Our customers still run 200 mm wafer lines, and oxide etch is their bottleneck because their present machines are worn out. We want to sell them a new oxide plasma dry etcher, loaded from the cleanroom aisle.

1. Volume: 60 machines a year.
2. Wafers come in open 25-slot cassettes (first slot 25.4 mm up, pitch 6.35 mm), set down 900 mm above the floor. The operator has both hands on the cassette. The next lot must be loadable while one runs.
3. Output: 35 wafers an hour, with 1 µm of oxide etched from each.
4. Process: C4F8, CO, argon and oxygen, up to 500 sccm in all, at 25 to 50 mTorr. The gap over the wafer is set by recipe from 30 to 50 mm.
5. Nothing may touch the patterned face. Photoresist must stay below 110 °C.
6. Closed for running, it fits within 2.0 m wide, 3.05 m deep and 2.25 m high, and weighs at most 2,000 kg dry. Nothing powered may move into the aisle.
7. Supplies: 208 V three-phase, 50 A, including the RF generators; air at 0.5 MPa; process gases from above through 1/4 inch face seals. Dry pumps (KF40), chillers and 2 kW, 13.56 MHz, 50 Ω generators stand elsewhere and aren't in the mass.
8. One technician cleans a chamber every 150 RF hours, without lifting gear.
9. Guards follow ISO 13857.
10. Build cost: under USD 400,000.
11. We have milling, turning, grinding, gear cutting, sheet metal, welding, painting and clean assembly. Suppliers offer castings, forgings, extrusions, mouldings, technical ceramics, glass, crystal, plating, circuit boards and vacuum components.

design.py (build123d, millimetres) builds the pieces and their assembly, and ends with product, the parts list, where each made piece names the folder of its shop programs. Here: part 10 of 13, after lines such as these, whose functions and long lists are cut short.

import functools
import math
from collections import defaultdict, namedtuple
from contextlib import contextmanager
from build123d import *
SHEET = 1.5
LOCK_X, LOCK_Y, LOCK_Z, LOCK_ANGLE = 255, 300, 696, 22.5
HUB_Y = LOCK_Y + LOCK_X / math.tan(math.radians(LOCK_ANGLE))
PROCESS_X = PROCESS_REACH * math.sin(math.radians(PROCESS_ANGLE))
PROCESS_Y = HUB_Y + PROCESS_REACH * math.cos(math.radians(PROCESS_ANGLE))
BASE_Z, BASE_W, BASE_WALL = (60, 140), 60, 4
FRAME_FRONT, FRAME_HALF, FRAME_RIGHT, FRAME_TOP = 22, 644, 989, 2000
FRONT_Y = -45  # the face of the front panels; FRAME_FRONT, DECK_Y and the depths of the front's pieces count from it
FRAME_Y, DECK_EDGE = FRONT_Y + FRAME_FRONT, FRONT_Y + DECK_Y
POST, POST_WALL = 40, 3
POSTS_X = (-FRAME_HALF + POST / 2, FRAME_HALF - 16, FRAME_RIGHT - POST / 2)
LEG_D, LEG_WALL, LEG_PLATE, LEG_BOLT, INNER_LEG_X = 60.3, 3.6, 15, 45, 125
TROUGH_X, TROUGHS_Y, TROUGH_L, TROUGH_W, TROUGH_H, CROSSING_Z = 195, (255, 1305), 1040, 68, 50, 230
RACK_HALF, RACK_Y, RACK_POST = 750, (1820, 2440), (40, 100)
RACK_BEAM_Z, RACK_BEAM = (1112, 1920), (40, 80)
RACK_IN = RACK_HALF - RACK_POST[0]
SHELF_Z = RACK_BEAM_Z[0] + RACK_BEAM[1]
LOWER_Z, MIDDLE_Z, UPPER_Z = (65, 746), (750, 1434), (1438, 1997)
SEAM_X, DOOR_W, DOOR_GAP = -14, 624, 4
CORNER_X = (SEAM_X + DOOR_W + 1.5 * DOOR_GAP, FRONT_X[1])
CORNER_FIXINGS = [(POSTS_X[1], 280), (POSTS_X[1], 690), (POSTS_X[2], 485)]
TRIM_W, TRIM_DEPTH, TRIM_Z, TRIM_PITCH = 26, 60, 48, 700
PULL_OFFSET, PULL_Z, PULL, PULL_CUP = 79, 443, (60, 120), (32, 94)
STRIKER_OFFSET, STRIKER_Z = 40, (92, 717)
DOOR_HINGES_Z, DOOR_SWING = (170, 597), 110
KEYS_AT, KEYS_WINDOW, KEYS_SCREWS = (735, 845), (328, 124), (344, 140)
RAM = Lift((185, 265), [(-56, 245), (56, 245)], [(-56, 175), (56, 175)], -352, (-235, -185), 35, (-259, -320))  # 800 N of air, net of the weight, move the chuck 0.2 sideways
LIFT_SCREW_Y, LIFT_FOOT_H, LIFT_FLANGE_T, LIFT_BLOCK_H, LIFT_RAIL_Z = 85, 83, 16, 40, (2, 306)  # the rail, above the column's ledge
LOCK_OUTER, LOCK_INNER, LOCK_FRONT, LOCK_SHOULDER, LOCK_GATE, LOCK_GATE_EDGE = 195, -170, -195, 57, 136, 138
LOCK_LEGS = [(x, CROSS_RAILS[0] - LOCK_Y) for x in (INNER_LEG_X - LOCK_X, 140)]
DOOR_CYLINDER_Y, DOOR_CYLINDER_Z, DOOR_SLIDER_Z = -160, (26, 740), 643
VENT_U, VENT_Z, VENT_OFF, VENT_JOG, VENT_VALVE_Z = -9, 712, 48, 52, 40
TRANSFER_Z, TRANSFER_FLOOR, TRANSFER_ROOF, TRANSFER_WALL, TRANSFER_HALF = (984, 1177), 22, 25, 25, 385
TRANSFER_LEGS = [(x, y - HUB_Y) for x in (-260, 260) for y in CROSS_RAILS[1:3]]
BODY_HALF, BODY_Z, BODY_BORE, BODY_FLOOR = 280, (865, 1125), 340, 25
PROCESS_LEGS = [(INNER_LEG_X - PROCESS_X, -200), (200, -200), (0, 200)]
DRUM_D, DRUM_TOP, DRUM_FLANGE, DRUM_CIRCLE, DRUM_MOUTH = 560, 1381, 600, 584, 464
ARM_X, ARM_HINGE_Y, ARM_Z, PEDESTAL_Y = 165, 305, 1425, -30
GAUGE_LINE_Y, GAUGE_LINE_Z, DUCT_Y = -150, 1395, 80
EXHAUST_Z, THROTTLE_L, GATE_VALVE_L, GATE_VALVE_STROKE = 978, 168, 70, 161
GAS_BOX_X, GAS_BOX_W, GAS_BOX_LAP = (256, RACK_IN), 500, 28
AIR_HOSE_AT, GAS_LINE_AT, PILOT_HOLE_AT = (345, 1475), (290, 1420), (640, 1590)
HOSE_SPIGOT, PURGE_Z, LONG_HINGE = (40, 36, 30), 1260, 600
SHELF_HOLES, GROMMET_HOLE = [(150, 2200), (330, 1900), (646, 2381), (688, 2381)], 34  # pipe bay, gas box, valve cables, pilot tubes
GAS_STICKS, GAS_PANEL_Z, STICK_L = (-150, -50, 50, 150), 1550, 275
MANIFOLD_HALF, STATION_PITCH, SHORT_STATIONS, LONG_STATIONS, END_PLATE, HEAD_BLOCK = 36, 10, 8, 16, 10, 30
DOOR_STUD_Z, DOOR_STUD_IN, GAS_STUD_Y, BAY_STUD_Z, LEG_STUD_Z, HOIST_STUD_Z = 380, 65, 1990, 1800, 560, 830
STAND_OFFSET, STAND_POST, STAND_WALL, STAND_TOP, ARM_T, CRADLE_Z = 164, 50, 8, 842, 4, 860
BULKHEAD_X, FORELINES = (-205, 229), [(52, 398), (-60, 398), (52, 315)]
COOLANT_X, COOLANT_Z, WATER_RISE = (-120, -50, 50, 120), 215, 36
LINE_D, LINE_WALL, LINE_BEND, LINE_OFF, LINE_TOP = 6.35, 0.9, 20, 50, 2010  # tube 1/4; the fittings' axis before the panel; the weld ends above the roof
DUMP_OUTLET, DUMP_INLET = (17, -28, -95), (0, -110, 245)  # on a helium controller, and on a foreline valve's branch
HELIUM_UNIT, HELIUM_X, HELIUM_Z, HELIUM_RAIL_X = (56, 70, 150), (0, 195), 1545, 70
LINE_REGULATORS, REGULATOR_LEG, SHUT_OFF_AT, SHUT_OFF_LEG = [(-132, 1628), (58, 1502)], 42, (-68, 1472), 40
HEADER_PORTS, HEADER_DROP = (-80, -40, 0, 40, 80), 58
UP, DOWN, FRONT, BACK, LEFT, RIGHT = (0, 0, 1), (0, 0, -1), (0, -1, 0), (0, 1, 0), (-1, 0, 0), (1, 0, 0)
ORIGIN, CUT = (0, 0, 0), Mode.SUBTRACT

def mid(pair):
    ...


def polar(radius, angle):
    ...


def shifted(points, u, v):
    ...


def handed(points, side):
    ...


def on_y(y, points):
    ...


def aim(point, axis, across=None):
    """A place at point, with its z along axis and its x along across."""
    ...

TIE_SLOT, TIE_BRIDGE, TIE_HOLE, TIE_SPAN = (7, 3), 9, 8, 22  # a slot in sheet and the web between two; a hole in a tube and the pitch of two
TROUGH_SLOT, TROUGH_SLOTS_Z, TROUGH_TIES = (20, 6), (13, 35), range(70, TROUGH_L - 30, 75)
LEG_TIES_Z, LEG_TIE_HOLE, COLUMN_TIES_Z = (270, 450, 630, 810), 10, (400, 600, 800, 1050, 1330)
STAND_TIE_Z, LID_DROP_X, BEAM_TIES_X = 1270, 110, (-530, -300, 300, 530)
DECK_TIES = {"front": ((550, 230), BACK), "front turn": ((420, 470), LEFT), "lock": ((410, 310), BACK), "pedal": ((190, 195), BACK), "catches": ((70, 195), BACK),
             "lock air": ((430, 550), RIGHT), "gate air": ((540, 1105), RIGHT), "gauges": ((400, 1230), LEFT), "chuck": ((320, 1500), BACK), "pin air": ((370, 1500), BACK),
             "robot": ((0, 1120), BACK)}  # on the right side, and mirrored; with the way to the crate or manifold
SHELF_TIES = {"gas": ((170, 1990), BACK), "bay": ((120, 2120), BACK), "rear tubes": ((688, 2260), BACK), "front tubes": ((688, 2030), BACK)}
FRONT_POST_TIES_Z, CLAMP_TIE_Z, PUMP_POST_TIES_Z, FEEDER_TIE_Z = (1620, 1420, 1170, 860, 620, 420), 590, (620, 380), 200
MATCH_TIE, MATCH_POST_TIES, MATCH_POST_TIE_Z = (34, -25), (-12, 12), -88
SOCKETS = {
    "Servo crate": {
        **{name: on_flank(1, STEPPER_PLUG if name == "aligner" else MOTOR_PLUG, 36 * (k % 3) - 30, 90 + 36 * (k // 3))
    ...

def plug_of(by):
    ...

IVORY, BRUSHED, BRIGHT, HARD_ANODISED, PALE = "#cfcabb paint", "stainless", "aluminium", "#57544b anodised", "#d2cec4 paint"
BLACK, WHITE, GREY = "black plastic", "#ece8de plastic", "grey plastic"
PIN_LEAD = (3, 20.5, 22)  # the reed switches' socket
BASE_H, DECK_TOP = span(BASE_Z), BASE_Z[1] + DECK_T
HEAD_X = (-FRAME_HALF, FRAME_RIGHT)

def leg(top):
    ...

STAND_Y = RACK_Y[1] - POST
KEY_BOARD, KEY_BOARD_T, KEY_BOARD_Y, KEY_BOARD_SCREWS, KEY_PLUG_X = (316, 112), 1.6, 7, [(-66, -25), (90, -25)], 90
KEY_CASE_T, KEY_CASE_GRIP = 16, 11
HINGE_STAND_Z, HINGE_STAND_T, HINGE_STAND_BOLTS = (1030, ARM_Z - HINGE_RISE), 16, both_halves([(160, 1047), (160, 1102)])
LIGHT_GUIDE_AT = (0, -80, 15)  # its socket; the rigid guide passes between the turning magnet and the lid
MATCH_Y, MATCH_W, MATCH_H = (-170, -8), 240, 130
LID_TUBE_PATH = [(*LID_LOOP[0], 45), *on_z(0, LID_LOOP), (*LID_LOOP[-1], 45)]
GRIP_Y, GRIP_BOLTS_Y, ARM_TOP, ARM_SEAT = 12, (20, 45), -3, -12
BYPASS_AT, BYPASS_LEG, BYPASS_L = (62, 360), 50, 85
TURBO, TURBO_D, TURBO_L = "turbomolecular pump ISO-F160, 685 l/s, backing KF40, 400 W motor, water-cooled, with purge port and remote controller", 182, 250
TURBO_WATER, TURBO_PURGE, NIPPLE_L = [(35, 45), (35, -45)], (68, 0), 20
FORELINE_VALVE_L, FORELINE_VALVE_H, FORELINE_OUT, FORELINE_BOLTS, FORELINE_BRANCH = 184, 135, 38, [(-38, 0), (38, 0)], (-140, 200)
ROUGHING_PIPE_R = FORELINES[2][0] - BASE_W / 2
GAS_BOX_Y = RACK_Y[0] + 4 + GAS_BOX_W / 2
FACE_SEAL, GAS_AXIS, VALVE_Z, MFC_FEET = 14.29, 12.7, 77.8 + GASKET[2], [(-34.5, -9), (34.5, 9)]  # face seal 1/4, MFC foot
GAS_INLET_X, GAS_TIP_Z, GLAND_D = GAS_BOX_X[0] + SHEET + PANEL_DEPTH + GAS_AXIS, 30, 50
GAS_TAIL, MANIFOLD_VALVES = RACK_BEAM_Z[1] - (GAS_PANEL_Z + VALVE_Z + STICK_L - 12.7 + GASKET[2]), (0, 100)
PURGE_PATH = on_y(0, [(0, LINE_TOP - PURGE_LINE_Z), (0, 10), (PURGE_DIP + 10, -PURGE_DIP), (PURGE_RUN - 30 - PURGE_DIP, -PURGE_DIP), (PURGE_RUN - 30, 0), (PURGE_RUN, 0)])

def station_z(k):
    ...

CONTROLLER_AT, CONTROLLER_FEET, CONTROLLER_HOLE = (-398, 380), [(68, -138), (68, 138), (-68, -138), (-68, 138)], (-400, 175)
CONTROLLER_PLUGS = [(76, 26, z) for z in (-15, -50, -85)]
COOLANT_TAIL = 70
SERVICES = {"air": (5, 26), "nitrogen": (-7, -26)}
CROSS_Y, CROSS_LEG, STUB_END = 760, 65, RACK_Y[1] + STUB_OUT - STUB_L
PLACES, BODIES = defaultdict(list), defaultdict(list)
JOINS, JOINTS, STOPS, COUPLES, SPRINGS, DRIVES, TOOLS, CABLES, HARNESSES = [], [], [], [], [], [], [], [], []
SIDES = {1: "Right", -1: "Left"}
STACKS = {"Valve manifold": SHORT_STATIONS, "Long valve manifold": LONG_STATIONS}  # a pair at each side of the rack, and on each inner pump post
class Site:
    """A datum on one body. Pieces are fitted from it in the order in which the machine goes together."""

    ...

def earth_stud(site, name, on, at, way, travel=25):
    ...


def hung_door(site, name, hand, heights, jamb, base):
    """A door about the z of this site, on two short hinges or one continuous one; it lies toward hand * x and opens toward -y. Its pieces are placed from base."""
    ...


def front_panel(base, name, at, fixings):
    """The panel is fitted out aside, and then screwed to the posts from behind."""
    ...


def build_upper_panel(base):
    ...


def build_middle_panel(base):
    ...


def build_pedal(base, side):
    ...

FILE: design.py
def build_service_door(base, side, jamb):
    name = f"{SIDES[side]} service door"
    for half, z in zip((BASE_W / 2, POST / 2), STRIKER_Z):
        catch = base * (SEAM_X + side * (half + 13), FRAME_FRONT, z)
        catch.put("Door catch", Rot(0, 90 - 90 * side, 0), [(side * 8, 0, 0), (0, -100, 0)])
    with hung_door(base * (SEAM_X + side * (DOOR_W + DOOR_GAP), -DOOR_GAP, 0), name.lower(), -side, DOOR_HINGES_Z, jamb, base) as door:
        leaf, strikers = door * (SEAM_X, 0, 0), [(side * STRIKER_OFFSET, z) for z in STRIKER_Z]
        sheet = leaf.put(name, (0, 0, LOWER_Z[0]))
        earth_stud(leaf, name, sheet, (side * (DOOR_W - DOOR_STUD_IN), SHEET, DOOR_STUD_Z), BACK)
        leaf.put("Flush pull", (side * PULL_OFFSET, 0, PULL_Z), FRONT, snap=sheet)
        leaf.put("Door boss", [aim(p, BACK) for p in on_y(SHEET, strikers)], BACK)
        leaf.buttons(5, 8, on_y(0, strikers), FRONT)


def build_front(base):
    trims = []
    for name, place in (("Side trim", aim((HEAD_X[0], 0, mid((TRIM_Z, FRAME_TOP))), DOWN, LEFT)),
                        ("Side trim", aim((HEAD_X[1], 0, mid((TRIM_Z, FRAME_TOP))), UP, RIGHT)),
                        ("Top trim", aim((mid(HEAD_X), 0, FRAME_TOP), LEFT, UP))):
        trims.append((base * place).put(name, way=RIGHT))
        (base * place).buttons(5, 8, [(SHEET, FRAME_FRONT + POST / 2, k * TRIM_PITCH) for k in (-1, 1)], RIGHT)
    for side in SIDES:
        build_pedal(base, side)
    build_upper_panel(base)
    build_middle_panel(base)
    with front_panel(base, "Corner panel", (CORNER_X[0], 0, LOWER_Z[0]), CORNER_FIXINGS) as corner:
        jambs = (corner, trims[0])
    for side, jamb in zip(SIDES, jambs):
        build_service_door(base, side, jamb)


# ---------------------------------------------------------------- gas, vacuum and coolant lines

LEAD, METAL_HOSE = "black rubber", BRUSHED
AIR_HOSES, WATER_HOSE = {1: "#8a7a3c plastic", -1: "#b4b4a8 plastic"}, "#b8b2a0 plastic"
TIE_LEVEL = CROSSING_Z + 45


def site_of(copy):
    name, number = copy.rsplit("-", 1)
    return Site(PLACES[name][int(number) - 1], next(body for body, copies in BODIES.items() if copy in copies))


def outlet(copy, at, way):
    """Where a line leaves a copy, in that piece's own coordinates."""
    return site_of(copy).anchor(at, way)


def lay(d, finish, start, points, end):
    """A line that hangs freely from one outlet to another, through points of the frame."""
    way = [Vector(*p) for p in (start[1], *points, end[1])]
    middle = [Site().anchor(tuple(b), tuple(((b - a).normalized() + (c - b).normalized()).normalized())) for a, b, c in zip(way, way[1:], way[2:])]
    CABLES.append({"d": d, "finish": finish, "through": [start, *middle, [*end[:2], [-v for v in end[2]]]]})


def dress(d, finish, start, moves, end, side=1):
    """A bent line: it leaves its outlet straight, and each move (axis, coordinate) is a run. No coordinate: that of the end."""
    bend, way = 4 * d, [Vector(*start[1])]
    if abs(start[2]["xyz".index(moves[0][0])]) < 0.99:
        way.append(way[0] + Vector(*start[2]) * (bend + d))
    for axis, value in (*moves, ("x", None), ("y", None), ("z", None)):
        corner, k = list(way[-1]), "xyz".index(axis)
        corner[k] = end[1][k] if value is None else value * (side if axis == "x" else 1)
        if (Vector(*corner) - way[-1]).length > 0.01:
            way.append(Vector(*corner))
    middle = [Site().anchor(tuple(b + sense * run.normalized() * min(bend, 0.48 * run.length)), tuple(run.normalized()))
              for a, b, c in zip(way, way[1:], way[2:]) for sense, run in ((-1, b - a), (1, c - b))]
    CABLES.append({"d": d, "finish": finish, "through": [start, *middle, [*end[:2], [-v for v in end[2]]]]})


def with_slack(run, start, belly, tie):
    """A line from a moving body hangs in a loop through belly to a tie on the frame, and runs on from there."""
    run(Site().anchor(tie, DOWN))
    CABLES[-1]["through"][:0] = [start, Site().anchor(belly, tuple((Vector(tie) - Vector(start[1])).normalized()))]


def beside(start, x, y, z):
    return start[1][0] + x, start[1][1] + y, z


def from_electrode(run, start, x, y):
    """A line from the electrode's post falls plumb until it is out of the guard, and has its slack in front of it."""
    with_slack(run, start, (x, y - 100, 370), (x, y, TIE_LEVEL))
    CABLES[-1]["through"].insert(1, Site().anchor(beside(start, 0, 0, BODY_Z[0] + RAM.ledge - LIFT_FOOT_H), DOWN))


def lay_chamber_lines(side, n):
    lay(42, AIR_HOSES[side], outlet(f"Duct spigot-{n}", (0, 0, 45), UP), handed([(330, 1615, 1470)], side), outlet(f"Hose spigot-{n}", (0, 0, HOSE_SPIGOT[2]), UP))
    lay(6.35, METAL_HOSE, outlet(f"Gas inlet-{n}", (0, 0, 25.8), UP),
        handed([(300, 1505, 1410), (280, 1600, 1420), (GAS_LINE_AT[0], 1780, GAS_LINE_AT[1]), (GAS_LINE_AT[0], 1850, GAS_LINE_AT[1]), (290, 1900, 1420), (286, 2030, 1380)], side),
        outlet(f"Gas manifold-{n}", (-50, 0, 0), LEFT))
    lay(44, METAL_HOSE, outlet(f"Turbo pump-{n}", (113, 0, 155), RIGHT), [(side * 90, 2160, 860), (FORELINES[n - 1][0], 2130, 540)], outlet(f"Foreline valve-{n}", (0, -FORELINE_VALVE_L, 0), FRONT))
    lay(30, METAL_HOSE, outlet(f"Pump valve-{n}", (*BYPASS_AT, GATE_VALVE_L / 2 + BYPASS_LEG), UP), [(side * 170 + BYPASS_AT[0] / 3, 2140, 605)], outlet(f"Foreline valve-{n}", (0, *FORELINE_BRANCH), FRONT))
    for k, x in enumerate(COOLANT_X[2:]):
        lay(14, LEAD, outlet(f"Feed tube-{3 * n - 1 - k if side > 0 else 3 * n - 2 + k}", ORIGIN, DOWN),
            handed([(300, 1440 + 67 * k, 410), (215 + 35 * k, 1560, 270), (90 + 40 * k, 1900, 255), (x, 2280, COOLANT_Z)], side), outlet("Coolant coupling-1", (side * x, 0, -COOLANT_TAIL), DOWN))


def lay_helium_tube(side, n):
    tube = outlet(f"Feed tube-{3 * n}", ORIGIN, DOWN)
    supply = outlet(f"Helium controller-{n}", (0, -LINE_OFF, -HELIUM_UNIT[2] / 2 - 20), DOWN)
    riser = [("z", CROSSING_Z), ("x", 588), ("z", DECK_TOP + 6), ("y", 2200), ("z", 1140), ("x", -side * (153 + 2 * side)), ("z", 1320 + 6 * n), ("y", None)]
    from_electrode(lambda tie: dress(4, WHITE, tie, riser, supply, side), tube, side * 345, 1400)


def lay_pump_lines(side, n):
    """Cooling water through the turbo pump and on through the chamber's lid, and the pump's purge gas."""
    def to_lid(x, crest):
        return handed([(x, 2250, 1074), (x, 1850, 1080), (x, 1800, 1125), (x, 1800, 1230), (x, 1845, 1420), (x, 1790, 1495), crest], side)

    pump, purge = f"Turbo pump-{n}", f"Purge valve-{n}"
    nipples = [outlet(pump, (u, side * v, TURBO_L + NIPPLE_L), UP) for u, v in TURBO_WATER]
    lid_in, lid_out = (outlet(f"Lid cooling tube-{n}", LID_TUBE_PATH[end], UP) for end in (0, -1)[::side])
    lay(10, WATER_HOSE, nipples[0], [(side * 215, 2365, 1060), *to_lid(192, (225, 1665, 1480))], lid_in)
    past_foreline = (abs(FORELINES[n - 1][0] + 42), 155)
    for start, before, nipple, x, past in zip((lid_out, nipples[1]), (to_lid(204, (362, 1660, 1515))[::-1], []), nipples, COOLANT_X[2:], past_foreline):
        level = nipple[1][2]
        lay(10, WATER_HOSE, start, before + handed([(250, 2385, level + 12), (x + 45, 2350, level + 20), (x, 2240, 860), (x + 5, 2235, 520), (past, 2240, 340)], side),
            outlet("Coolant coupling-1", (side * x, -WATER_RISE, -COOLANT_TAIL), DOWN))
    dress(6.35, METAL_HOSE, outlet(purge, (0, -30, GAS_AXIS), FRONT), [("y", 2274), ("z", 960), ("y", 2315), ("z", None), ("x", None)], outlet(pump, (*TURBO_PURGE, TURBO_L + NIPPLE_L), UP))


def panel_port(copy, hand, y=-25, z=0):
    return outlet(copy, (27 * hand, y, z), (hand, 0, 0))


def service_inlet(name):
    x, z = SERVICES[name]
    return outlet("Service coupling-1", (x, -12, z - 12), DOWN)

def lay_gases():
    """Nitrogen through the second regulator and the hand valve to the header; from there to the three vent valves, and through a line regulator to the pumps' purge valves.
    Pure nitrogen from each purge line to its gas manifold. Helium from its line regulator through both controllers;
    each dumps it into its chamber's foreline before the chuck lets the wafer go."""
    def to_shelf(k):
        return [("z", 1225 + 9 * k), ("y", 2130), ("x", -150), ("y", 2190), ("z", 1160)]

    def helium_port(n, hand):
        return outlet(f"Helium controller-{n}", (hand * (HELIUM_UNIT[0] / 2 + 20), -LINE_OFF, HELIUM_UNIT[2] / 2 - 15), (hand, 0, 0))

    steel = functools.partial(dress, LINE_D, "chrome")
    left_lock, right_lock, transfer, pumps, supply = (outlet("Nitrogen header-1", (x, 0, -HEADER_DROP), DOWN) for x in HEADER_PORTS)
    to_panel = [("z", 284), ("y", 2190), ("z", CROSSING_Z), ("x", -158), ("z", 1230), ("y", 2345), ("x", -345), ("z", None), ("y", None)]
    dress(6, WHITE, service_inlet("nitrogen"), to_panel, panel_port("Regulator-2", -1))
    steel(panel_port("Regulator-2", 1), [("x", -200), ("z", 1370), ("y", None), ("x", None)], outlet("Shut-off valve-1", (0, -SHUT_OFF_LEG, 0), FRONT))
    steel(outlet("Shut-off valve-1", (0, SHUT_OFF_LEG, 0), BACK), [("z", 1545), ("y", None), ("z", None)], supply)
    steel(transfer, [*to_shelf(0), ("x", -587), ("z", DECK_TOP + 19), ("y", None), ("z", None)], outlet("Transfer vent valve-1", (36, 0, 30), RIGHT))
    steel(pumps, [("z", 1580), ("y", 1915), ("x", None), ("y", None)], outlet("Line regulator-2", (-REGULATOR_LEG, 0, 0), LEFT))
    for n, (side, drop) in enumerate(zip(SIDES, (right_lock, left_lock)), 1):
        steel(drop, [*to_shelf(n), ("x", side * 587), ("z", DECK_TOP + 12), ("y", 400), ("z", 480)], outlet(f"Vent valve-{n}", (0, -40 * side, VENT_OFF), (0, -side, 0)))
        to_pump = [("z", 1300), ("y", 2130), ("x", -150), ("y", 2194), ("z", 1150), ("x", side * 180), ("z", 1085), ("y", 2400), ("x", None), ("z", None)]
        steel(outlet("Line regulator-2", (REGULATOR_LEG, 0, 0), RIGHT), to_pump, outlet(f"Purge valve-{n}", (0, 30, GAS_AXIS), BACK))  # one line as far as a tee under the shelf
        behind_panel = [("x", side * (GAS_BOX_X[0] + 14)), ("z", PURGE_Z), ("y", None), ("x", None)]
        steel(outlet(f"Purge line-{n}", PURGE_PATH[-1], RIGHT), behind_panel, outlet(f"Gas manifold-{n}", (-50, MANIFOLD_VALVES[1], 0), LEFT))
    lay(LINE_D, "chrome", outlet("Line regulator-1", (REGULATOR_LEG, 0, 0), RIGHT), [], helium_port(1, -1))
    lay(LINE_D, "chrome", helium_port(1, 1), [], helium_port(2, -1))
    for n in (1, 2):
        round_shelf = [("z", 1400 - 15 * n), ("y", 1900), ("x", None), ("y", RACK_Y[0] - 10), ("z", RACK_BEAM_Z[0] - 30), ("y", None)]
        steel(outlet(f"Helium controller-{n}", DUMP_OUTLET, DOWN), round_shelf, outlet(f"Foreline valve-{n}", DUMP_INLET, UP))


def lay_lines():
    lay(3, LEAD, outlet("Stylus-1", (0, 0, 125), UP), shifted([(928, -12, 1275), (942, -12, 1200), (940, -10, 1090), (926, -10, 1080)], 0, FRONT_Y), outlet("Pen holder-1", (0, -10, 0), DOWN))  # its tether
    lay(44, METAL_HOSE, outlet("Roughing valve-1", (0, -65, 65), FRONT), [(250, 890, 830), (130, 760, 700), (40, 600, 520), (52, 600, 370)], outlet("Roughing cross-1", (0, -CROSS_LEG, 0), FRONT))
    for n, side in enumerate(SIDES, 1):
        lay(44, METAL_HOSE, outlet(f"Roughing valve-{n + 1}", (0, -65, 65), FRONT), [(side * 180, 600, 450), (side * 180, 700, 340)], outlet("Roughing cross-1", (side * CROSS_LEG, 0, 0), (side, 0, 0)))
        lay_chamber_lines(side, n)
        lay_helium_tube(side, n)
        lay_pump_lines(side, n)
    lay_gases()


# ---------------------------------------------------------------- wiring

# Wire sizes, pins, and the ways and holds inside the machine
Cable = namedtuple("Cable", "kind d cores")  # a core is (signal, pin at the unit, colour, amps)
Hold = namedtuple("Hold", "copy at off along by")  # a point on a piece, the way off its face, and the way on toward the crate or manifold
LABEL = "a printed sleeve"
COMMON_NETS = ("+24V", "0V", "PE", "+5V", "GND", "SCL", "SDA")
SENSOR_COLOURS = ("brown", "white", "blue", "black", "grey")  # IEC 60947-5-2, by pin
CORE_COLOURS = ("white", "brown", "green", "yellow", "grey", "pink", "blue", "red", "black", "violet", "grey-pink", "red-blue",
                "white-green", "brown-green", "white-yellow", "yellow-brown", "white-grey")  # DIN 47100
PHASES = {"L1": "black", "L2": "red", "L3": "blue"}
EARTH_COLOUR, TUBE_COLOURS, CONTROL_PROTECTOR = "green-yellow", ("red", "yellow", "green", "blue"), 7


def sensor_cable(kind, d, amps, *signals):
    return Cable(kind, d, [(signal, pin, colour, amps) for pin, (signal, colour) in enumerate(zip(signals, SENSOR_COLOURS), 1) if signal])


def control_cable(kind, d, amps, *signals):
    pins = [(signal, pin) for pin, signal in enumerate(signals, 1) if signal]
    return Cable(kind, d, [(*core, colour, amps) for core, colour in zip(pins, CORE_COLOURS)])


def power_cable(kind, d, amps, lines, signals=(), size=0.25):
    """Numbered black cores and earth, and after them thin screened pairs."""
    cores = [(line, "black", amps) for line in lines] + [("PE", EARTH_COLOUR, 0)] + [(signal, f"{colour} {size} mm2", 0.3) for signal, colour in zip(signals, CORE_COLOURS)]
    return Cable(kind, d, [(signal, pin, colour, load) for pin, (signal, colour, load) in enumerate(cores, 1)])


def valve_cable(stations):
    """One core for each solenoid, and their common on pin 25."""
    kind, d, cores = control_cable(f"{stations + 2}x0.14 cable", 5.6 if stations == SHORT_STATIONS else 6.8, 0.04, *(f"valve {k + 1}" for k in range(stations)))
    return Cable(kind, d, cores + [("0V", 25, CORE_COLOURS[stations], 0.04 * stations)])


ENCODER = ("encoder+", "encoder-")  # supply and data share one pair
SWITCH_CABLE = sensor_cable("3x0.25 cable", 4.3, 0.05, "+24V", None, "0V", "signal")
BEAM_CABLE = sensor_cable("3x0.25 grey cable", 4.3, 0.05, "+24V", "enable", "0V")
REED_CABLE = sensor_cable("4x0.14 robot cable", 3.6, 0.02, "+24V", "out", "0V", "in")
INTERLOCK_CABLE = sensor_cable("4x0.14 robot cable", 3.6, 0.05, "+24V", "channel 1", "0V", "channel 2")
CURTAIN_CABLES = {1: sensor_cable("4x0.25 cable", 4.8, 0.15, "+24V", "channel 1", "0V", "channel 2"), -1: sensor_cable("3x0.25 cable", 4.3, 0.1, "+24V", None, "0V", "test")}
STOP_CABLE = sensor_cable("4x0.34 cable", 5.1, 0.05, "test 1", "channel 1", "test 2", "channel 2")
DOOR_SWITCH_CABLE = STOP_CABLE._replace(kind="4x0.14 cable 600 V", d=4)
CONTACT_CABLE = sensor_cable("2x0.25 cable", 4, 0.02, "test", "contact")
COIL_CABLE = sensor_cable("4x0.5 cable 600 V", 5.8, 0.4, "A1", "mirror 1", "A2", "mirror 2")
GAUGE_CABLE = sensor_cable("5x0.14 screened cable", 5, 0.1, "+24V", "signal", "0V", "atmosphere", "common")
ANALOGUE_CABLE = sensor_cable("4x0.14 screened cable", 4.6, 0.1, "+24V", "signal", "0V", "common")
MANOMETER_CABLE = control_cable("4x0.25 screened robot cable", 5.2, 0.6, "signal", "common", "0V", "+24V")
FLOW_CABLE = control_cable("6x0.14 screened cable", 5.2, 0.3, "shut", "reading", "+24V", "0V", None, "setting", "common")
CAPACITOR_CABLE = control_cable("7x0.14 screened robot cable", 5.2, 1, "A+", "A-", "B+", "B-", "top", "wiper", "bottom")
RF_SENSOR_CABLE = sensor_cable("4x0.14 screened robot cable", 4.6, 0.01, "phase", "phase common", "magnitude", "magnitude common")
FAN_CABLE = sensor_cable("3x0.14 robot cable", 3.4, 0.13, "+24V", "speed", "0V")
PROBE_CABLE = Cable("2x0.22 screened type K thermocouple cable, green", 4, [("+", 1, "green", 0), ("-", 2, "white", 0)])
TOWER_CABLE = control_cable("4x0.25 cable", 4.8, 0.15, "0V", "red", "green", "amber")
SOUNDER_CABLE = control_cable("4x0.25 cable", 4.8, 0.13, "0V", "+24V", "alarm", "buzzer")
LAMP_CABLE = control_cable("2x0.5 cable", 4.8, 0.05, "0V", "lit")
SCREEN_CABLE = sensor_cable("5x0.25 screened cable", 5.6, 0.63, "+24V", "TXD", "0V", "RXD", "common")
BUS_CABLE = sensor_cable("4x0.25 screened twisted-pair cable", 5.3, 0.25, "+24V", "RS485 A", "0V", "RS485 B")
KEY_CABLE = control_cable("4x0.14 screened cable", 4.6, 0.2, "+5V", "SCL", "SDA", "GND")  # 3 m load the bus with 300 pF
CONTROLLER_CABLES = [control_cable("2x0.5 cable", 4.8, 1, "0V", "+24V"), *[control_cable("4x0.14 screened twisted-pair cable", 4.6, 0.02, "pressure", "common", "RS485 A", "RS485 B")] * 2]
LINK_CABLE = control_cable("8x0.25 screened twisted-pair cable", 6.8, 0.2, "STO 1", "STO 1 return", "STO 2", "STO 2 return", "RS485 A", "RS485 B", "ready", "common")
BRAKE_MOTOR_CABLE = power_cable("4x0.75+4x0.25 screened servo cable", 9, 3, "UVW", (*ENCODER, "brake+", "brake-"))
MOTOR_CABLE = power_cable("4x0.75+2x0.25 screened servo cable", 8.5, 3, "UVW", ENCODER)
GEARMOTOR_CABLE = power_cable("4x0.34+2x0.14 screened robot cable", 6.5, 3, "UVW", ENCODER, 0.14)
STEPPER_CABLE = Cable("8x0.25 screened robot cable", 6.5, [(*core[:3], 2 if core[1] < 5 else 0.05) for core in control_cable(
    "", 0, 0, "A+", "A-", "B+", "B-", "encoder 5V", "encoder 0V", "track A", "track B").cores])
TURBO_CABLE = power_cable("4x1.0+6x0.25 screened robot cable", 10, 6, "UVW", ("sensor 5V", "sensor 0V", "Hall 1", "Hall 2", "Hall 3", "thermistor"))
HEATER_CABLE = power_cable("3x1.0 silicone cable", 6.6, 1.9, ("line 1", "line 2"))
CLAMP_CABLE, FIBRE, RF_CABLE = Cable("high-voltage coax 5 kV, high-flex, red", 4, []), Cable("quartz fibre", 3, []), Cable("coax RG-393", 9.9, [])
VIDEO_CABLE, DISK_CABLE, AIR_HOSE = Cable("VGA cable", 6, []), Cable("USB cable", 4.5, []), Cable("PU hose 6x4 blue", 6, [])
RF_AMPS = 6.3  # 2 kW into 50 ohm


def bundle_d(members):
    return sum(members) if len(members) < 3 else 1.2 * math.hypot(*members)


def course(start, leaving, points, end, arriving, steps=12):
    """The line that a springy cable takes, as a row of points; between two of the given ones it is close to an arc."""
    way = [start, *map(Vector, points), end]
    headings = [leaving, *(((b - a).normalized() + (c - b).normalized()).normalized() for a, b, c in zip(way, way[1:], way[2:])), arriving]
    line = [start]
    for a, b, u, v in zip(way, way[1:], headings, headings[1:]):
        p, q = (heading * ((b - a).length / 1.5 / max(1 + heading.dot((b - a).normalized()), 0.8)) for heading in (u, v))
        line += [a * (1 - t) ** 3 + (a + p) * (3 * t * (1 - t) ** 2) + (b - q) * (3 * t * t * (1 - t)) + b * t ** 3 for t in (k / steps for k in range(1, steps + 1))]
    return line


def listed_point(point):
    return [round(v, 1) for v in point]


class Harness:
    """A tree of cables or tubes. Every run is written from the unit toward the crate or manifold; a branch ends on a hold of the trunk."""

    def __init__(self, name, after=None):
        self.name, self.after = name, after
        self.ends, self.spans, self.cables, self.wires, self.members, self.pins = {}, [], [], [], [], defaultdict(int)
        HARNESSES.append(self)

    def end(self, name, copy, by, at, out, row=None, **words):
        """In the machine's coordinates."""
        self.ends[name] = {**({"on": copy} if copy else {}), "by": by, "at": list(at), "along" if by == "strip" else "out": list(out), **({"row": list(row)} if row else {}), **words}
        return name

    def on(self, copy, by, at, out, row=None, role="", **words):
        """In the piece's own coordinates."""
        site = site_of(copy)
        return self.end(f"{copy} {role}".strip(), copy, by, site.point(at), site.way(out), row and site.way(row), **words)

    def plug(self, copy, role="", **words):
        return self.on(copy, *SOCKETS[copy.rsplit("-", 1)[0]][role], role, **words)

    def crate(self, name, role):
        """A hood's crimp contacts are latched into it when the cables are laid."""
        return self.plug(f"{name} crate-1", role, keyed=f"coding pins and {LABEL}", fitted_in_place=SOCKETS[f"{name} crate"][role].by.startswith("heavy-duty"))

    def cable(self, cable, unit, source, **words):
        """At the source its cores take the next free pins."""
        cores = [[signal if signal in COMMON_NETS else f"{unit} {signal}", str(pin), str(self.pins[source] + k), colour, amps] for k, (signal, pin, colour, amps) in enumerate(cable.cores, 1)]
        self.pins[source] += len(cores)
        self.cables.append({"kind": cable.kind, "d": cable.d, "from": unit, "to": source, **({"cores": cores} if cores else {}), **words})
        self.members.append((unit, source, cable.d))

    def wire(self, net, first, second, mm2, colour, amps=0):
        """Each end is (name, pin)."""
        self.wires.append([net, "{}.{}".format(*first), "{}.{}".format(*second), f"{mm2} mm2 {colour}", amps])
        self.members.append((first[0], second[0], WIRE_D[mm2]))

    def run(self, *stops, slack=0, **words):
        """Ends and holds in turn, with the points that the fitter leads it through. slack: what each free length has beyond that way."""
        marks = [k for k, stop in enumerate(stops) if isinstance(stop, (str, Hold))]
        self.spans += [(stops[a], stops[a + 1:b], stops[b], slack, words) for a, b in zip(marks, marks[1:])]

    def branch(self, cable, source, unit, *stops, **words):
        self.cable(cable, unit, source)
        self.run(unit, *stops, **words)

    def fan_out(self, hold, *ends):
        for end in ends:
            self.run(hold, end)

    def spans_between(self, start, goal, came=None):
        if start == goal:
            return []
        for k, (a, _, b, *_) in enumerate(self.spans):
            if k != came and start in (a, b) and (rest := self.spans_between(b if start == a else a, goal, k)) is not None:
                return [k, *rest]

    def place(self, stop, d):
        """Where a free length starts, and which way."""
        if isinstance(stop, Hold):
            return Vector(stop.at) + Vector(stop.off) * (d / 2 + 0.2), Vector(stop.along)
        end = self.ends[stop]
        at, out, plug = Vector(*end["at"]), Vector(*end.get("out", end.get("along"))), plug_of("" if "drawn" in end else end.get("by", ""))
        if "exit" in end:
            return at + out * (0.6 * plug.stand) + Vector(*end["exit"]) * (plug.thick / 2), Vector(*end["exit"])
        return at + out * plug.stand, out

    def entry(self):
        """Each hold stands half its bundle off its piece, and each free length is cut to its course."""
        carried, sizes, runs = defaultdict(list), defaultdict(float), []
        for first, second, d in self.members:
            for k in self.spans_between(first, second):
                carried[k].append(d)
        for k, (a, _, b, *_) in enumerate(self.spans):
            sizes.update({stop: max(sizes[stop], bundle_d(carried[k])) for stop in (a, b)})
        names = {stop: f"{stop.by} {k}" for k, stop in enumerate((stop for stop in sizes if isinstance(stop, Hold)), 1)}
        for k, (a, points, b, slack, words) in enumerate(self.spans):
            (start, leaving), (end, arriving) = (self.place(stop, sizes[stop]) for stop in (a, b))
            if a in names and b in names and a.copy == b.copy and a.by == b.by == "lane":
                words = {"in": a.copy}
            elif len(carried[k]) > 2 and (points or (end - start).length > 120):
                words = {"cover": "ties", **words}
            length = 0  # in a duct, or dressed, it follows its points
            if "in" not in words and "dressed" not in words:
                line = course(start, leaving, points, end, -arriving if "out" in self.ends.get(b, ()) else arriving)
                way = sum((q - p).length for p, q in zip(line, line[1:]))
                bent = way > (end - start).length + 2
                length, points = math.ceil(way + slack), line[3:-1:3] if bent else []
            runs.append({"via": [names.get(a, a), length, *map(listed_point, points), names.get(b, b)], **words})
        holds = {name: {**{"fork": {}, "pad": {"by": "tape", "on": hold.copy}, "gland": {"by": hold.copy}}.get(hold.by, {"tie": hold.copy}),
                        "at": listed_point(self.place(hold, sizes[hold])[0]), "along": list(hold.along)} for hold, name in names.items()}
        ends = {name: {key: end[key] for key in ("board", "ref")} if "board" in end else end for name, end in self.ends.items()}
        return {"name": self.name, **({"after": self.after} if self.after else {}), "ends": ends, "holds": holds, "runs": runs, "wires": self.wires, "cables": self.cables}


def tie(copy, at, off, along):
    return Hold(copy, tuple(at), tuple(off), tuple(along), "tie")


def stuck(copy, at, off, along):
    """A self-adhesive tie base for a light lead, on a vessel or a cover that must not be drilled."""
    return Hold(copy, tuple(at), tuple(off), tuple(along), "pad")


def fork(at, along):
    return Hold(None, at, ORIGIN, along, "fork")


def nearest(name, *point):
    """The copy of a piece that stands at this x and y."""
    return f"{name}-{1 + min(range(len(PLACES[name])), key=lambda k: math.dist(point, tuple(PLACES[name][k].position)[:2]))}"


def ties_between(places, first, last):
    return sorted((place for place in places if min(first, last) <= place[1] <= max(first, last)), key=lambda place: abs(place[1] - first))


def lane(troughs, wall, first, last, *branches):
    """Ties along the wall toward wall * x: where a bundle enters or leaves a trough. They are found by their y."""
    places = ties_between([(x + wall * (TROUGH_W / 2 - SHEET), y + v, nearest("Cable trough", x, y), v) for x, y in troughs for v in TROUGH_TIES], first, last)
    return {y: Hold(copy, (x, y, DECK_TOP + mid(TROUGH_SLOTS_Z)), (-wall, 0, 0), BACK if last > first else FRONT, "lane")
            for x, y, copy, v in places if y in (first, last, *branches) or v in (TROUGH_TIES[0], TROUGH_TIES[-1])}


def over_pipe(y, along=LEFT):
    """Hook-and-loop tape holds a bundle where it crosses the pipe."""
    return stuck("Roughing pipe-1", (FORELINES[2][0], y, FORELINES[2][1] + ROUGHING_PIPE_R), UP, along)


class Side:
    """The places of one side of the machine, all given as for the right one."""

    def __init__(self, side):
        self.sign, self.n, self.hand, self.name = side, 1 if side > 0 else 2, SIDES[side], SIDES[side].lower()

    def __call__(self, x, y, z):
        return self.sign * x, y, z

    def tie(self, copy, at, off, along):
        return tie(copy, self(*at), self(*off), self(*along))

    def stuck(self, copy, at, off, along):
        return stuck(copy, self(*at), self(*off), self(*along))

    def fork(self, at, along):
        return fork(self(*at), self(*along))

    def leg(self, leg, face, first, last):
        name, (x, y) = LEGS[leg]
        levels = [z for _, z in ties_between(enumerate(LEG_TIES_Z), first, last)]
        return [self.tie(nearest(name, self.sign * x, y), Vector(x, y, z) + Vector(face) * (LEG_D / 2), face, UP if last > first else DOWN) for z in levels]

    def post(self, name, at, half, face, *levels):
        return [self.tie(nearest(name, self.sign * at[0], at[1]), Vector(*at, z) + Vector(face) * half, face, UP if levels[-1] > levels[0] else DOWN) for z in levels]

    def front_post(self, face, *levels):
        return self.post("Front post", (abs(POSTS_X[2 - self.n]), FRAME_Y + POST / 2), POST / 2, face, *levels)

    def pump_post(self, face, *levels):
        return self.post("Pump post", (PROCESS_X - STAND_OFFSET, STAND_Y - STAND_POST / 2), STAND_POST / 2, face, *levels)

    def outer_post(self, z):
        """Across the front of the outer pump post."""
        at = (PROCESS_X + STAND_OFFSET, STAND_Y - STAND_POST, z)
        return self.tie(nearest("Pump post", *self(*at)[:2]), at, FRONT, LEFT)

    def deck(self, name):
        at, along = DECK_TIES[name]
        return self.tie("Deck-1", (*at, DECK_TOP), UP, along)

    def shelf(self, name):
        at, along = SHELF_TIES[name]
        return self.tie("Rack shelf-1", (*at, SHELF_Z), DOWN, along)

    def beam(self, row, along):
        """On the rear beam, in its upper (1) or lower (-1) row."""
        z = BEAM_TIE_Z + row * TIE_SPAN / 2
        return [self.tie("Rack beam-3", (x, RACK_Y[1] - RACK_BEAM[0], z), FRONT, along) for x in BEAM_TIES_X[2:][::along[0]]]

    def lane(self, wall, *places):
        return lane([(self.sign * TROUGH_X, y) for y in TROUGHS_Y], self.sign * wall, *places)


ON_BENCH = True  # a lug that goes on while its panel is fitted out
BEAM_TIE_Z = RACK_BEAM_Z[0] + RACK_BEAM[1] / 2
INNER, OUTER, RIGHT_SIDE, LEFT_SIDE = -1, 1, Side(1), Side(-1)
LEG_SCREW, WIRE_D = "Cap screw M10x30", {0.08: 0.9, 1.5: 3, 2.5: 3.6, 4: 4.2, 6: 4.8, 16: 7.3}
LEGS = {f"{place} {name.split()[0].lower()}": (name, at) for name, places, points in (
    ("Lock leg", ("inner", "outer"), shifted(LOCK_LEGS, LOCK_X, LOCK_Y)),
    ("Transfer leg", ("front", "rear"), shifted(TRANSFER_LEGS[2:], 0, HUB_Y)),
    ("Process leg", ("inner", "outer", "rear"), shifted(PROCESS_LEGS, PROCESS_X, PROCESS_Y))) for place, at in zip(places, points)}


def interlock(harness, number):
    return harness.on(f"Lid switch-{number}", "lead", (14, 4.5, 0), RIGHT)


def stop_button(harness, number):
    return harness.on(f"Stop button contacts-{number}", "ferrule", (0, 0, -45), DOWN, RIGHT, pitch=7)


def match_tie(s, wall, x, z, along):
    site = site_of(f"Match case-{s.n}") * Rot(90, 0, 0)
    return tie(f"Match case-{s.n}", site.point((x, MATCH_Y[wall], z)), site.way((FRONT, BACK)[wall]), along)


def arm_ties(s, hand):
    """Round the inner or outer arm of a chamber's lid."""
    x, y = PROCESS_X + hand * ARM_X, PROCESS_Y + ARM_HINGE_Y
    return [s.tie(nearest("Chamber lid arm", s.sign * x, y), (x, y - reach, ARM_Z + ARM_TOP), UP, BACK) for reach in (200, 140)]


def wire_front():
    """The operator's devices: down the middle post, over the deck and across to the control crate."""
    h, s = Harness("Front"), RIGHT_SIDE
    hood, video, disk = (h.crate("Control", role) for role in ("front", "video", "disk"))
    post = s.front_post(BACK, *FRONT_POST_TIES_Z)
    ending = fork((-150, 760, 248), LEFT)
    h.run(*post[:4], (POSTS_X[1], 34, 700), *post[4:], s.deck("front"), s.deck("front turn"), (255, 485, 215), (208, 540, 208), s.lane(OUTER, 550, 625)[625], (150, 725, 222), ending)
    h.fan_out(ending, hood, video, disk)
    h.branch(TOWER_CABLE, hood, h.plug("Tower body-1"), (780, 45, 1760), post[0])
    h.branch(SOUNDER_CABLE, hood, h.plug("Alarm sounder-1"), post[0])
    h.branch(LAMP_CABLE, hood, h.on("Warning lamp-1", "spade 4.8", (0, 35, 0), BACK, RIGHT, pitch=12), post[1])
    h.branch(STOP_CABLE, hood, stop_button(h, 3), (770, 60, 1510), post[1])
    h.branch(BUS_CABLE, hood, h.plug("Status display-1"), post[2])
    h.branch(VIDEO_CABLE, video, h.plug("Touch screen-1", "video"), (700, 95, 1275), post[2], slack=10)
    h.branch(SCREEN_CABLE, hood, h.plug("Touch screen-1"), (725, 115, 1280), post[2], slack=10)
    h.branch(DISK_CABLE, disk, h.plug("Disk drive-1"), (760, 150, 985), post[3])
    pair = (KEY_PLUG_X - 70, KEY_CASE_T + 3.5, KEY_BOARD[1] / 2 + 10)
    h.branch(KEY_CABLE, hood, h.on("Key board case-1", "JST SM 4", pair, LEFT, UP, mates="Key board lead.Key board case-1"), (665, 22, 935), post[3])
    h.branch(CURTAIN_CABLES[1], hood, h.plug("Light curtain-1", "receiver"), (550, 5, 790), (605, 30, 705), post[4])

    h = Harness("Key board lead", after="Key board-1")  # plugged while the case is open
    board = h.on("Key board-1", "", (KEY_PLUG_X, KEY_BOARD[1] / 2 + 2, 3.7), BACK, board="Key board-1", ref="J1")
    plug = h.on("Key board case-1", "JST SM 4", pair, RIGHT, UP, mates="Front.Key board case-1")
    for net, pin, colour, amps in KEY_CABLE.cores:
        h.wire(net, (board, pin), (plug, pin), 0.08, colour, amps)
    h.run(board, site_of("Key board case-1").point((KEY_PLUG_X - 12, 12, KEYS_SCREWS[1] / 2 + 22)), plug, cover="sleeve")

def wire_lock(s):
    h, n, body = Harness(f"{s.hand} lock"), s.n, f"{s.hand} lock body-1"
    hood, trough = h.crate("Control", f"{s.name} lock"), s.lane(INNER, 325, 550)
    outer, inner = s.leg("outer lock", BACK, 450, 270), s.leg("inner lock", BACK, 630, 270)
    h.run(*inner, s(165, 205, 185), s(178, 255, 168), *trough.values())
    h.run(*outer, s.deck("lock"), s(330, 400, 200), s(220, 420, 208), trough[550])
    counters = s.fork((485, 350, 700), DOWN)
    upper, lower = (h.on(copy, "JST SM 3", (66, 0, 35), RIGHT, UP, drawn=copy) for copy in (f"Wafer counter-{2 * n - k}" for k in (1, 0)))
    wall = s.stuck(body, (LOCK_X + LOCK_OUTER, 335, 920), RIGHT, DOWN)
    h.branch(BEAM_CABLE, hood, upper, wall)
    h.run(wall, s(472, 352, 810), counters, cover="grey spiral")
    h.branch(BEAM_CABLE, hood, lower, counters)
    under = s.fork((470, 320, 600), (0, -0.6, -0.8))
    h.run(counters, under, outer[0], cover="grey spiral")
    h.branch(GAUGE_CABLE, hood, h.plug(f"Lock gauge-{n + 1}", exit=list(DOWN)), under)
    h.branch(REED_CABLE, hood, h.on(f"Door cylinder-{n}", "lead", (6, 0, DOOR_CYLINDER_Z[0]), DOWN), s(430, 185, 580), outer[0])
    upper, lower = (h.plug(f"Beam receiver-{2 * n - k}", exit=list(DOWN)) for k in (1, 0))
    wall = [s.stuck(body, (LOCK_X + LOCK_INNER, 215, z), LEFT, DOWN) for z in (900, 730)]
    h.branch(SWITCH_CABLE, hood, upper, *wall, s(77, 215, 690), inner[0])
    h.branch(SWITCH_CABLE, hood, lower, wall[1])
    h.branch(CONTACT_CABLE, hood, h.on(f"Foot switch-{n}", "lead", (0, 42, 12), BACK), s(262, 95, 110), s(225, 118, 156), s.deck("pedal"), trough[325])
    if s.sign > 0:
        h.run(trough[550], (172, 615, 200), (110, 665, 220), (-100, 688, 235), hood)
        return
    h.run(trough[550], s(195, 670, 250), s.leg("front transfer", BACK, 270, 450)[1], hood)
    h.branch(CURTAIN_CABLES[-1], hood, h.plug("Light curtain-2", "sender"), s(550, 5, 790), s(605, 28, 705), *s.front_post(BACK, *FRONT_POST_TIES_Z[-2:]), s.deck("front"), s(500, 265, 150), s(440, 262, 150), s.deck("lock"))
    mullion = [tie("Mullion-1", (SEAM_X, FRAME_Y + POST, z), BACK, DOWN) for z in (620, 440, 260)]
    h.run(*mullion, s.deck("catches"), s(120, 232, 150), s(180, 252, 158), trough[325])
    for k in range(1, 5):
        h.branch(CONTACT_CABLE, hood, h.on(f"Door catch-{k}", "lead", (0, 38, 0), BACK), *([(SEAM_X + (2 - k) * 45, 70, 152), s.deck("catches")] if k % 2 else mullion[:1]))


def wire_transfer():
    """Under the transfer chamber's floor to its left front leg."""
    h, floor = Harness("Transfer chamber"), TRANSFER_Z[0]
    hood, leg = h.crate("Control", "transfer"), LEFT_SIDE.leg("front transfer", BACK, 810, 810)[0]
    across = {side: stuck("Transfer floor-1", (side * 70 - 20, 700, floor), DOWN, LEFT) for side in SIDES}
    drop = fork((-330, 700, 700), (-0.6, 0, -0.8))
    h.run(across[1], across[-1], leg, drop, hood)
    for s in (RIGHT_SIDE, LEFT_SIDE):
        along = [s.stuck("Transfer floor-1", (160, y, floor), DOWN, FRONT) for y in (950, 800)]
        h.branch(REED_CABLE, hood, h.plug(f"Gate cylinder-{s.n + 2}", exit=list(UP)), s(110, 1090, 968), s(150, 1020, 978), *along, across[1] if s.sign > 0 else leg)
        h.branch(REED_CABLE, hood, h.plug(f"Gate cylinder-{s.n}"), *([across[1]] if s.sign > 0 else [(-190, 660, 910), leg]))
        if s.sign > 0:
            wall = stuck("Transfer body-1", (TRANSFER_HALF, 1036, 1020), RIGHT, DOWN)
            h.branch(INTERLOCK_CABLE, hood, interlock(h, 3), (405, 1052, 1160), (392, 1050, 1070), wall, (386, 1035, 978), (365, 985, 955), stuck("Transfer floor-1", (280, 905, floor), DOWN, LEFT), along[1])
    h.branch(ANALOGUE_CABLE, hood, h.plug("Notch sensor-1", exit=list(RIGHT)), (62, 460, 955), stuck("Transfer floor-1", (75, 560, floor), DOWN, BACK), (95, 650, 980), across[1])
    h.branch(REED_CABLE, hood, h.on("Pin cylinder-1", "lead", (0, -17.75, 30), FRONT), across[-1])
    h.branch(GAUGE_CABLE, hood, h.plug("Lock gauge-1"), drop)


def wire_chamber(s):
    h, n, body = Harness(f"{s.hand} chamber"), s.n, f"{s.hand} chamber body-1"
    roots = hood, electrode, clamp, endpoint, probe = [h.crate("Control", f"{s.name} {role}") for role in ("chamber", "electrode", "clamp", "endpoint", "probe")]
    trough = s.lane(OUTER, 1675, 1075, 1150, 1450)
    h.run(*trough.values())
    if s.sign > 0:
        ending = fork((-110, 945, 375), LEFT)
        h.run(trough[1075], (185, 975, 260), over_pipe(950), ending)
    else:
        ending = fork((-375, 950, 610), DOWN)
        h.run(trough[1075], s(208, 1010, 200), s(225, 985, 270), *s.leg("rear transfer", FRONT, 450, 630), s(315, 975, 715), ending)
    h.fan_out(ending, *roots)

    # The gauges, down the outer leg
    leg = s.leg("outer process", FRONT, 630, 270)
    h.run(*leg, s.deck("gauges"), s(265, 1215, 210), s(210, 1160, 200), trough[1075])
    top = s.leg("outer process", FRONT, 810, 810)[0]
    h.run(top, leg[0])
    front = s.stuck(body, (530, PROCESS_Y - BODY_HALF, 950), FRONT, DOWN)
    h.branch(SWITCH_CABLE, hood, h.on(f"Chamber switch hood-{n}", "lead", (0, 0, 112), UP), s(475, 1050, 1050), s(520, 1150, 1010), front, s(528, 1194, 860), top)
    h.branch(PROBE_CABLE, probe, h.on(f"Wall probe-{n}", "lead", (0, 0, 34), UP), s(670, 1231, 850), leg[0])
    wall = s.stuck(body, (PROCESS_X + BODY_HALF, 1310 if s.sign > 0 else 1520, 900), RIGHT, DOWN)
    h.run(wall, *[s(625, 1380, 800)] * (s.sign < 0), *[s(618, 1300, 850)] * (s.sign > 0), s(575, 1245, 740), leg[0])
    h.branch(MANOMETER_CABLE, hood, h.on(f"Manometer-{n}", "D-sub 15", (0, -12, 150), UP, RIGHT, drawn=f"Manometer cap-{n}"), s(690, 1407 - s.sign * 215, 975), wall)
    h.branch(ANALOGUE_CABLE, hood, h.plug(f"Pirani gauge-{n}", exit=list(DOWN)), s(745, 1407 - s.sign * 150, 975), wall)

    # The matching box: an arch from the inner leg takes up the electrode's stroke
    box, leg = match_tie(s, 0, s.sign * MATCH_TIE[0], MATCH_TIE[1], UP), s.leg("inner process", BACK, 630, 270)
    h.run(box, s(146, 1440, 680), s(136, 1380, 745), s(127, 1320, 690), leg[0], cover="braid")
    h.run(*leg, s(175, 1300, 215), trough[1150])

    def round_box(end, x):
        """From one end of the box to its tie."""
        y = PROCESS_Y + s.sign * end * MATCH_W / 2
        return [s(x, y + s.sign * end * 28, 568), s(140, y - s.sign * end * 15, 566), box]

    for k in (1, 0):
        h.branch(CAPACITOR_CABLE, electrode, h.plug(f"Vacuum capacitor-{2 * n - k}", exit=list(s(*LEFT)), keyed=LABEL), *round_box(-1, 165)[1 - k:])
    h.branch(FAN_CABLE, electrode, h.on(f"Match fan-{n}", "lead", (-40, -20, 12), LEFT), *round_box(1, 165))
    h.branch(INTERLOCK_CABLE, electrode, interlock(h, n), *round_box(1, 165))
    h.branch(RF_SENSOR_CABLE, electrode, h.plug(f"RF sensor-{n}", exit=list(UP if s.sign > 0 else FRONT)), box)

    post = match_tie(s, 1, MATCH_POST_TIES[0], MATCH_POST_TIE_Z, DOWN)
    h.branch(CLAMP_CABLE, clamp, h.on(f"Clamp feed-{n}", "lead", ORIGIN, DOWN), post)
    h.branch(REED_CABLE, electrode, h.on(f"Pin cylinder-{n + 1}", "JST PH 4", PIN_LEAD, DOWN, RIGHT, after=f"Pin cylinder-{n + 1}"), s(348, PROCESS_Y, 620), post)
    h.run(post, s(346, 1380, 395), s(328, 1290, 250), s.deck("chuck"), cover="spiral", slack=20)
    h.run(s.deck("chuck"), s(300, 1585, 175), s(240, 1600, 210), s(212, 1530, 198), trough[1450])

    # The lid: along its inner arm, in a loop over the hinge, and down behind the chamber
    arm, stand = arm_ties(s, INNER), s.tie(f"Hinge stand-{n}", (PROCESS_X - ARM_X - 15, PROCESS_Y + BODY_HALF + HINGE_STAND_T, STAND_TIE_Z), BACK, DOWN)
    beam = s.tie("Rack beam-1", (LID_DROP_X, RACK_Y[0], BEAM_TIE_Z), FRONT, DOWN)
    manometer = f"Lid manometer-{n}"
    ring = [s.stuck(f"Cover ring-{n}", (x, y, DRUM_TOP + 3), UP, (*polar(1, heading), 0)) for x, y, heading in ((295, 1728, 160), (205, 1705, 200))]
    h.branch(MANOMETER_CABLE, hood, h.on(manometer, "D-sub 15", (0, -12, 150), UP, RIGHT, drawn=manometer), s(385, 1560, 1455), s(330, 1505, 1475), s(205, 1495, 1445), *arm)
    h.branch(INTERLOCK_CABLE, hood, interlock(h, n + 3), s(190, 1640, 1450), s(180, 1595, 1440), arm[1])
    h.run(arm[1], s(150, 1715, 1450), s(105, 1785, 1450), s(105, 1790, 1380), stand, cover="spiral")
    h.branch(FIBRE, endpoint, h.on(f"Endpoint window-{n}", "SMA", LIGHT_GUIDE_AT, FRONT), s(388, 1680, 1402), *ring, s(125, 1722, 1378), s(118, 1770, 1330), stand)
    back = s.stuck(body, (150, PROCESS_Y + BODY_HALF, 920), BACK, DOWN)
    h.run(stand, beam, back, s(155, 1772, 850), s(200, 1752, 770), *s.leg("rear process", LEFT, 630, 450), s(240, 1765, 310), s(208, 1760, 215), trough[1675])
    screw, stud = under_head(h, nearest("Cap screw M5x25", s.sign * (PROCESS_X - 1), PROCESS_Y + DUCT_Y), 5, s(*LEFT)), lug(h, "lids", s(0.6, 0, 0.8), n - 1)
    h.wire("PE", (screw, 1), (stud, 1), 4, f"{EARTH_COLOUR} flex")
    h.run(screw, s(235, 1535, 1375), s(190, 1520, 1435), arm[0])
    h.run(stand, s(110, 1785, 1215), s(55, 1795, 1200), stud)


def wire_rack(s):
    h, n, box = Harness(f"{s.hand} rack"), s.n, f"{s.hand} gas box-1"
    roots = valves, gas, pumping = [h.crate("Control", f"{s.name} {role}") for role in ("valves", "gas", "pumping")]
    post, trough = s.pump_post(FRONT, *PUMP_POST_TIES_Z), s.lane(INNER, 2200, 1225, 1825)
    meeting = s.fork((118, 2325, 985), DOWN)
    h.run(meeting, s(150, 2326, 800), *post, s(185, 2300, 220), *trough.values())
    if s.sign > 0:
        ending = fork((-520, 915, 630), DOWN)
        h.run(trough[1225], (182, 1165, 205), (145, 1140, 290), over_pipe(1135), *LEFT_SIDE.leg("rear transfer", BACK, 450, 630), (-400, 1060, 770), ending)
    else:
        ending = fork((-365, 810, 630), DOWN)
        h.run(trough[1225], *s.leg("rear transfer", LEFT, 450, 630), (-260, 920, 775), ending)
    h.fan_out(ending, *roots)

    def manifold(name, number, hand):
        copy = f"{name}-{number}"
        return valve_cable(STACKS[name]), h.on(copy, "D-sub 25", (hand * 27, 28, station_z(STACKS[name] - 0.5) + HEAD_BLOCK + 7), (hand, 0, 0), drawn=copy, fitted_in_place=True)

    # The valve bay
    beam, bay = s.beam(-1, LEFT), s.fork((657, 2390, 1265), DOWN)
    upper = s.stuck(nearest("Rack post", s.sign * RACK_HALF, RACK_Y[1]), (RACK_IN, 2405, 1470), LEFT, DOWN)
    h.run(upper, bay, s(651, 2385, 1195), s(625, 2392, 1148), *beam, meeting)
    for name, hold in zip(STACKS, (bay, upper)):
        cable, plug = manifold(name, n, s.sign)
        h.branch(cable, valves, plug, hold)
    h.branch(INTERLOCK_CABLE, valves, interlock(h, n + 5), s(643, 2346, 1563), s(640, 2370, 1582), s(680, 2398, 1555), upper)

    # The gas box, and the pipe bay
    wall = [s.stuck(box, (x, GAS_BOX_Y - GAS_BOX_W / 2 + SHEET, z), BACK, DOWN) for x, z in ((560, 1700), (530, 1550), (490, 1400), (420, 1290))]
    row = [s.fork((490, GAS_BOX_Y + y - 60, 1500), FRONT) for y in GAS_STICKS[2:0:-1]]
    for y, hold in zip(GAS_STICKS[::-1], (row[0], *row, wall[2])):
        h.branch(FLOW_CABLE, gas, h.plug(nearest("Flow controller", s.sign * GAS_INLET_X, GAS_BOX_Y + y), keyed="its length"), hold)
    h.branch(SWITCH_CABLE, gas, h.plug(f"Exhaust switch-{n}"), *wall[:3])
    h.run(*row, *wall[2:], s(345, 1888, 1232), s(*SHELF_HOLES[1], SHELF_Z), s(260, 1910, 1135), s.shelf("gas"), s.shelf("bay"), s(115, 2250, 1130), meeting)
    h.branch(FLOW_CABLE, gas, h.plug(f"Helium controller-{3 - n}"), s.stuck(box, (GAS_BOX_X[0], 2130, 1320), LEFT, BACK), s(165, 2212, 1270), s(148, 2207, SHELF_Z), meeting)

    # The pumping bay
    for name, hold in zip(STACKS, post[::-1]):
        cable, plug = manifold(name, n + 2, -s.sign)
        h.branch(cable, pumping, plug, hold)
    h.branch(REED_CABLE, pumping, h.plug(f"Pump valve-{n}"), trough[1825])
    h.branch(SWITCH_CABLE, pumping, h.on("Coolant coupling-1", "lead", s(COOLANT_X[-1] + 13, 0, -30), s(*RIGHT), role=s.name), s(200, 2405, 215), s(200, 2330, 185), trough[2200])
    if s.sign > 0:
        h.branch(STOP_CABLE, gas, stop_button(h, 2), beam[0])
        return
    h.branch(STOP_CABLE, gas, stop_button(h, 1), meeting)
    x, z = CONTROLLER_HOLE
    grommet = fork((x, RACK_Y[1], z), FRONT)
    h.run(grommet, (-330, 2330, 210), (-220, 2295, 210), trough[2200])
    for k, (cable, at) in enumerate(zip(CONTROLLER_CABLES, CONTROLLER_PLUGS[::-1])):
        plug = h.on("Pressure controller-1", "D-sub 9", at, RIGHT, UP, f"X{k + 1}", drawn="Pressure controller-1", keyed=LABEL, fitted_in_place=True)
        h.branch(cable, valves, plug, (10 * k - 285, 2470, 250), (-350, 2485, 185), grommet)
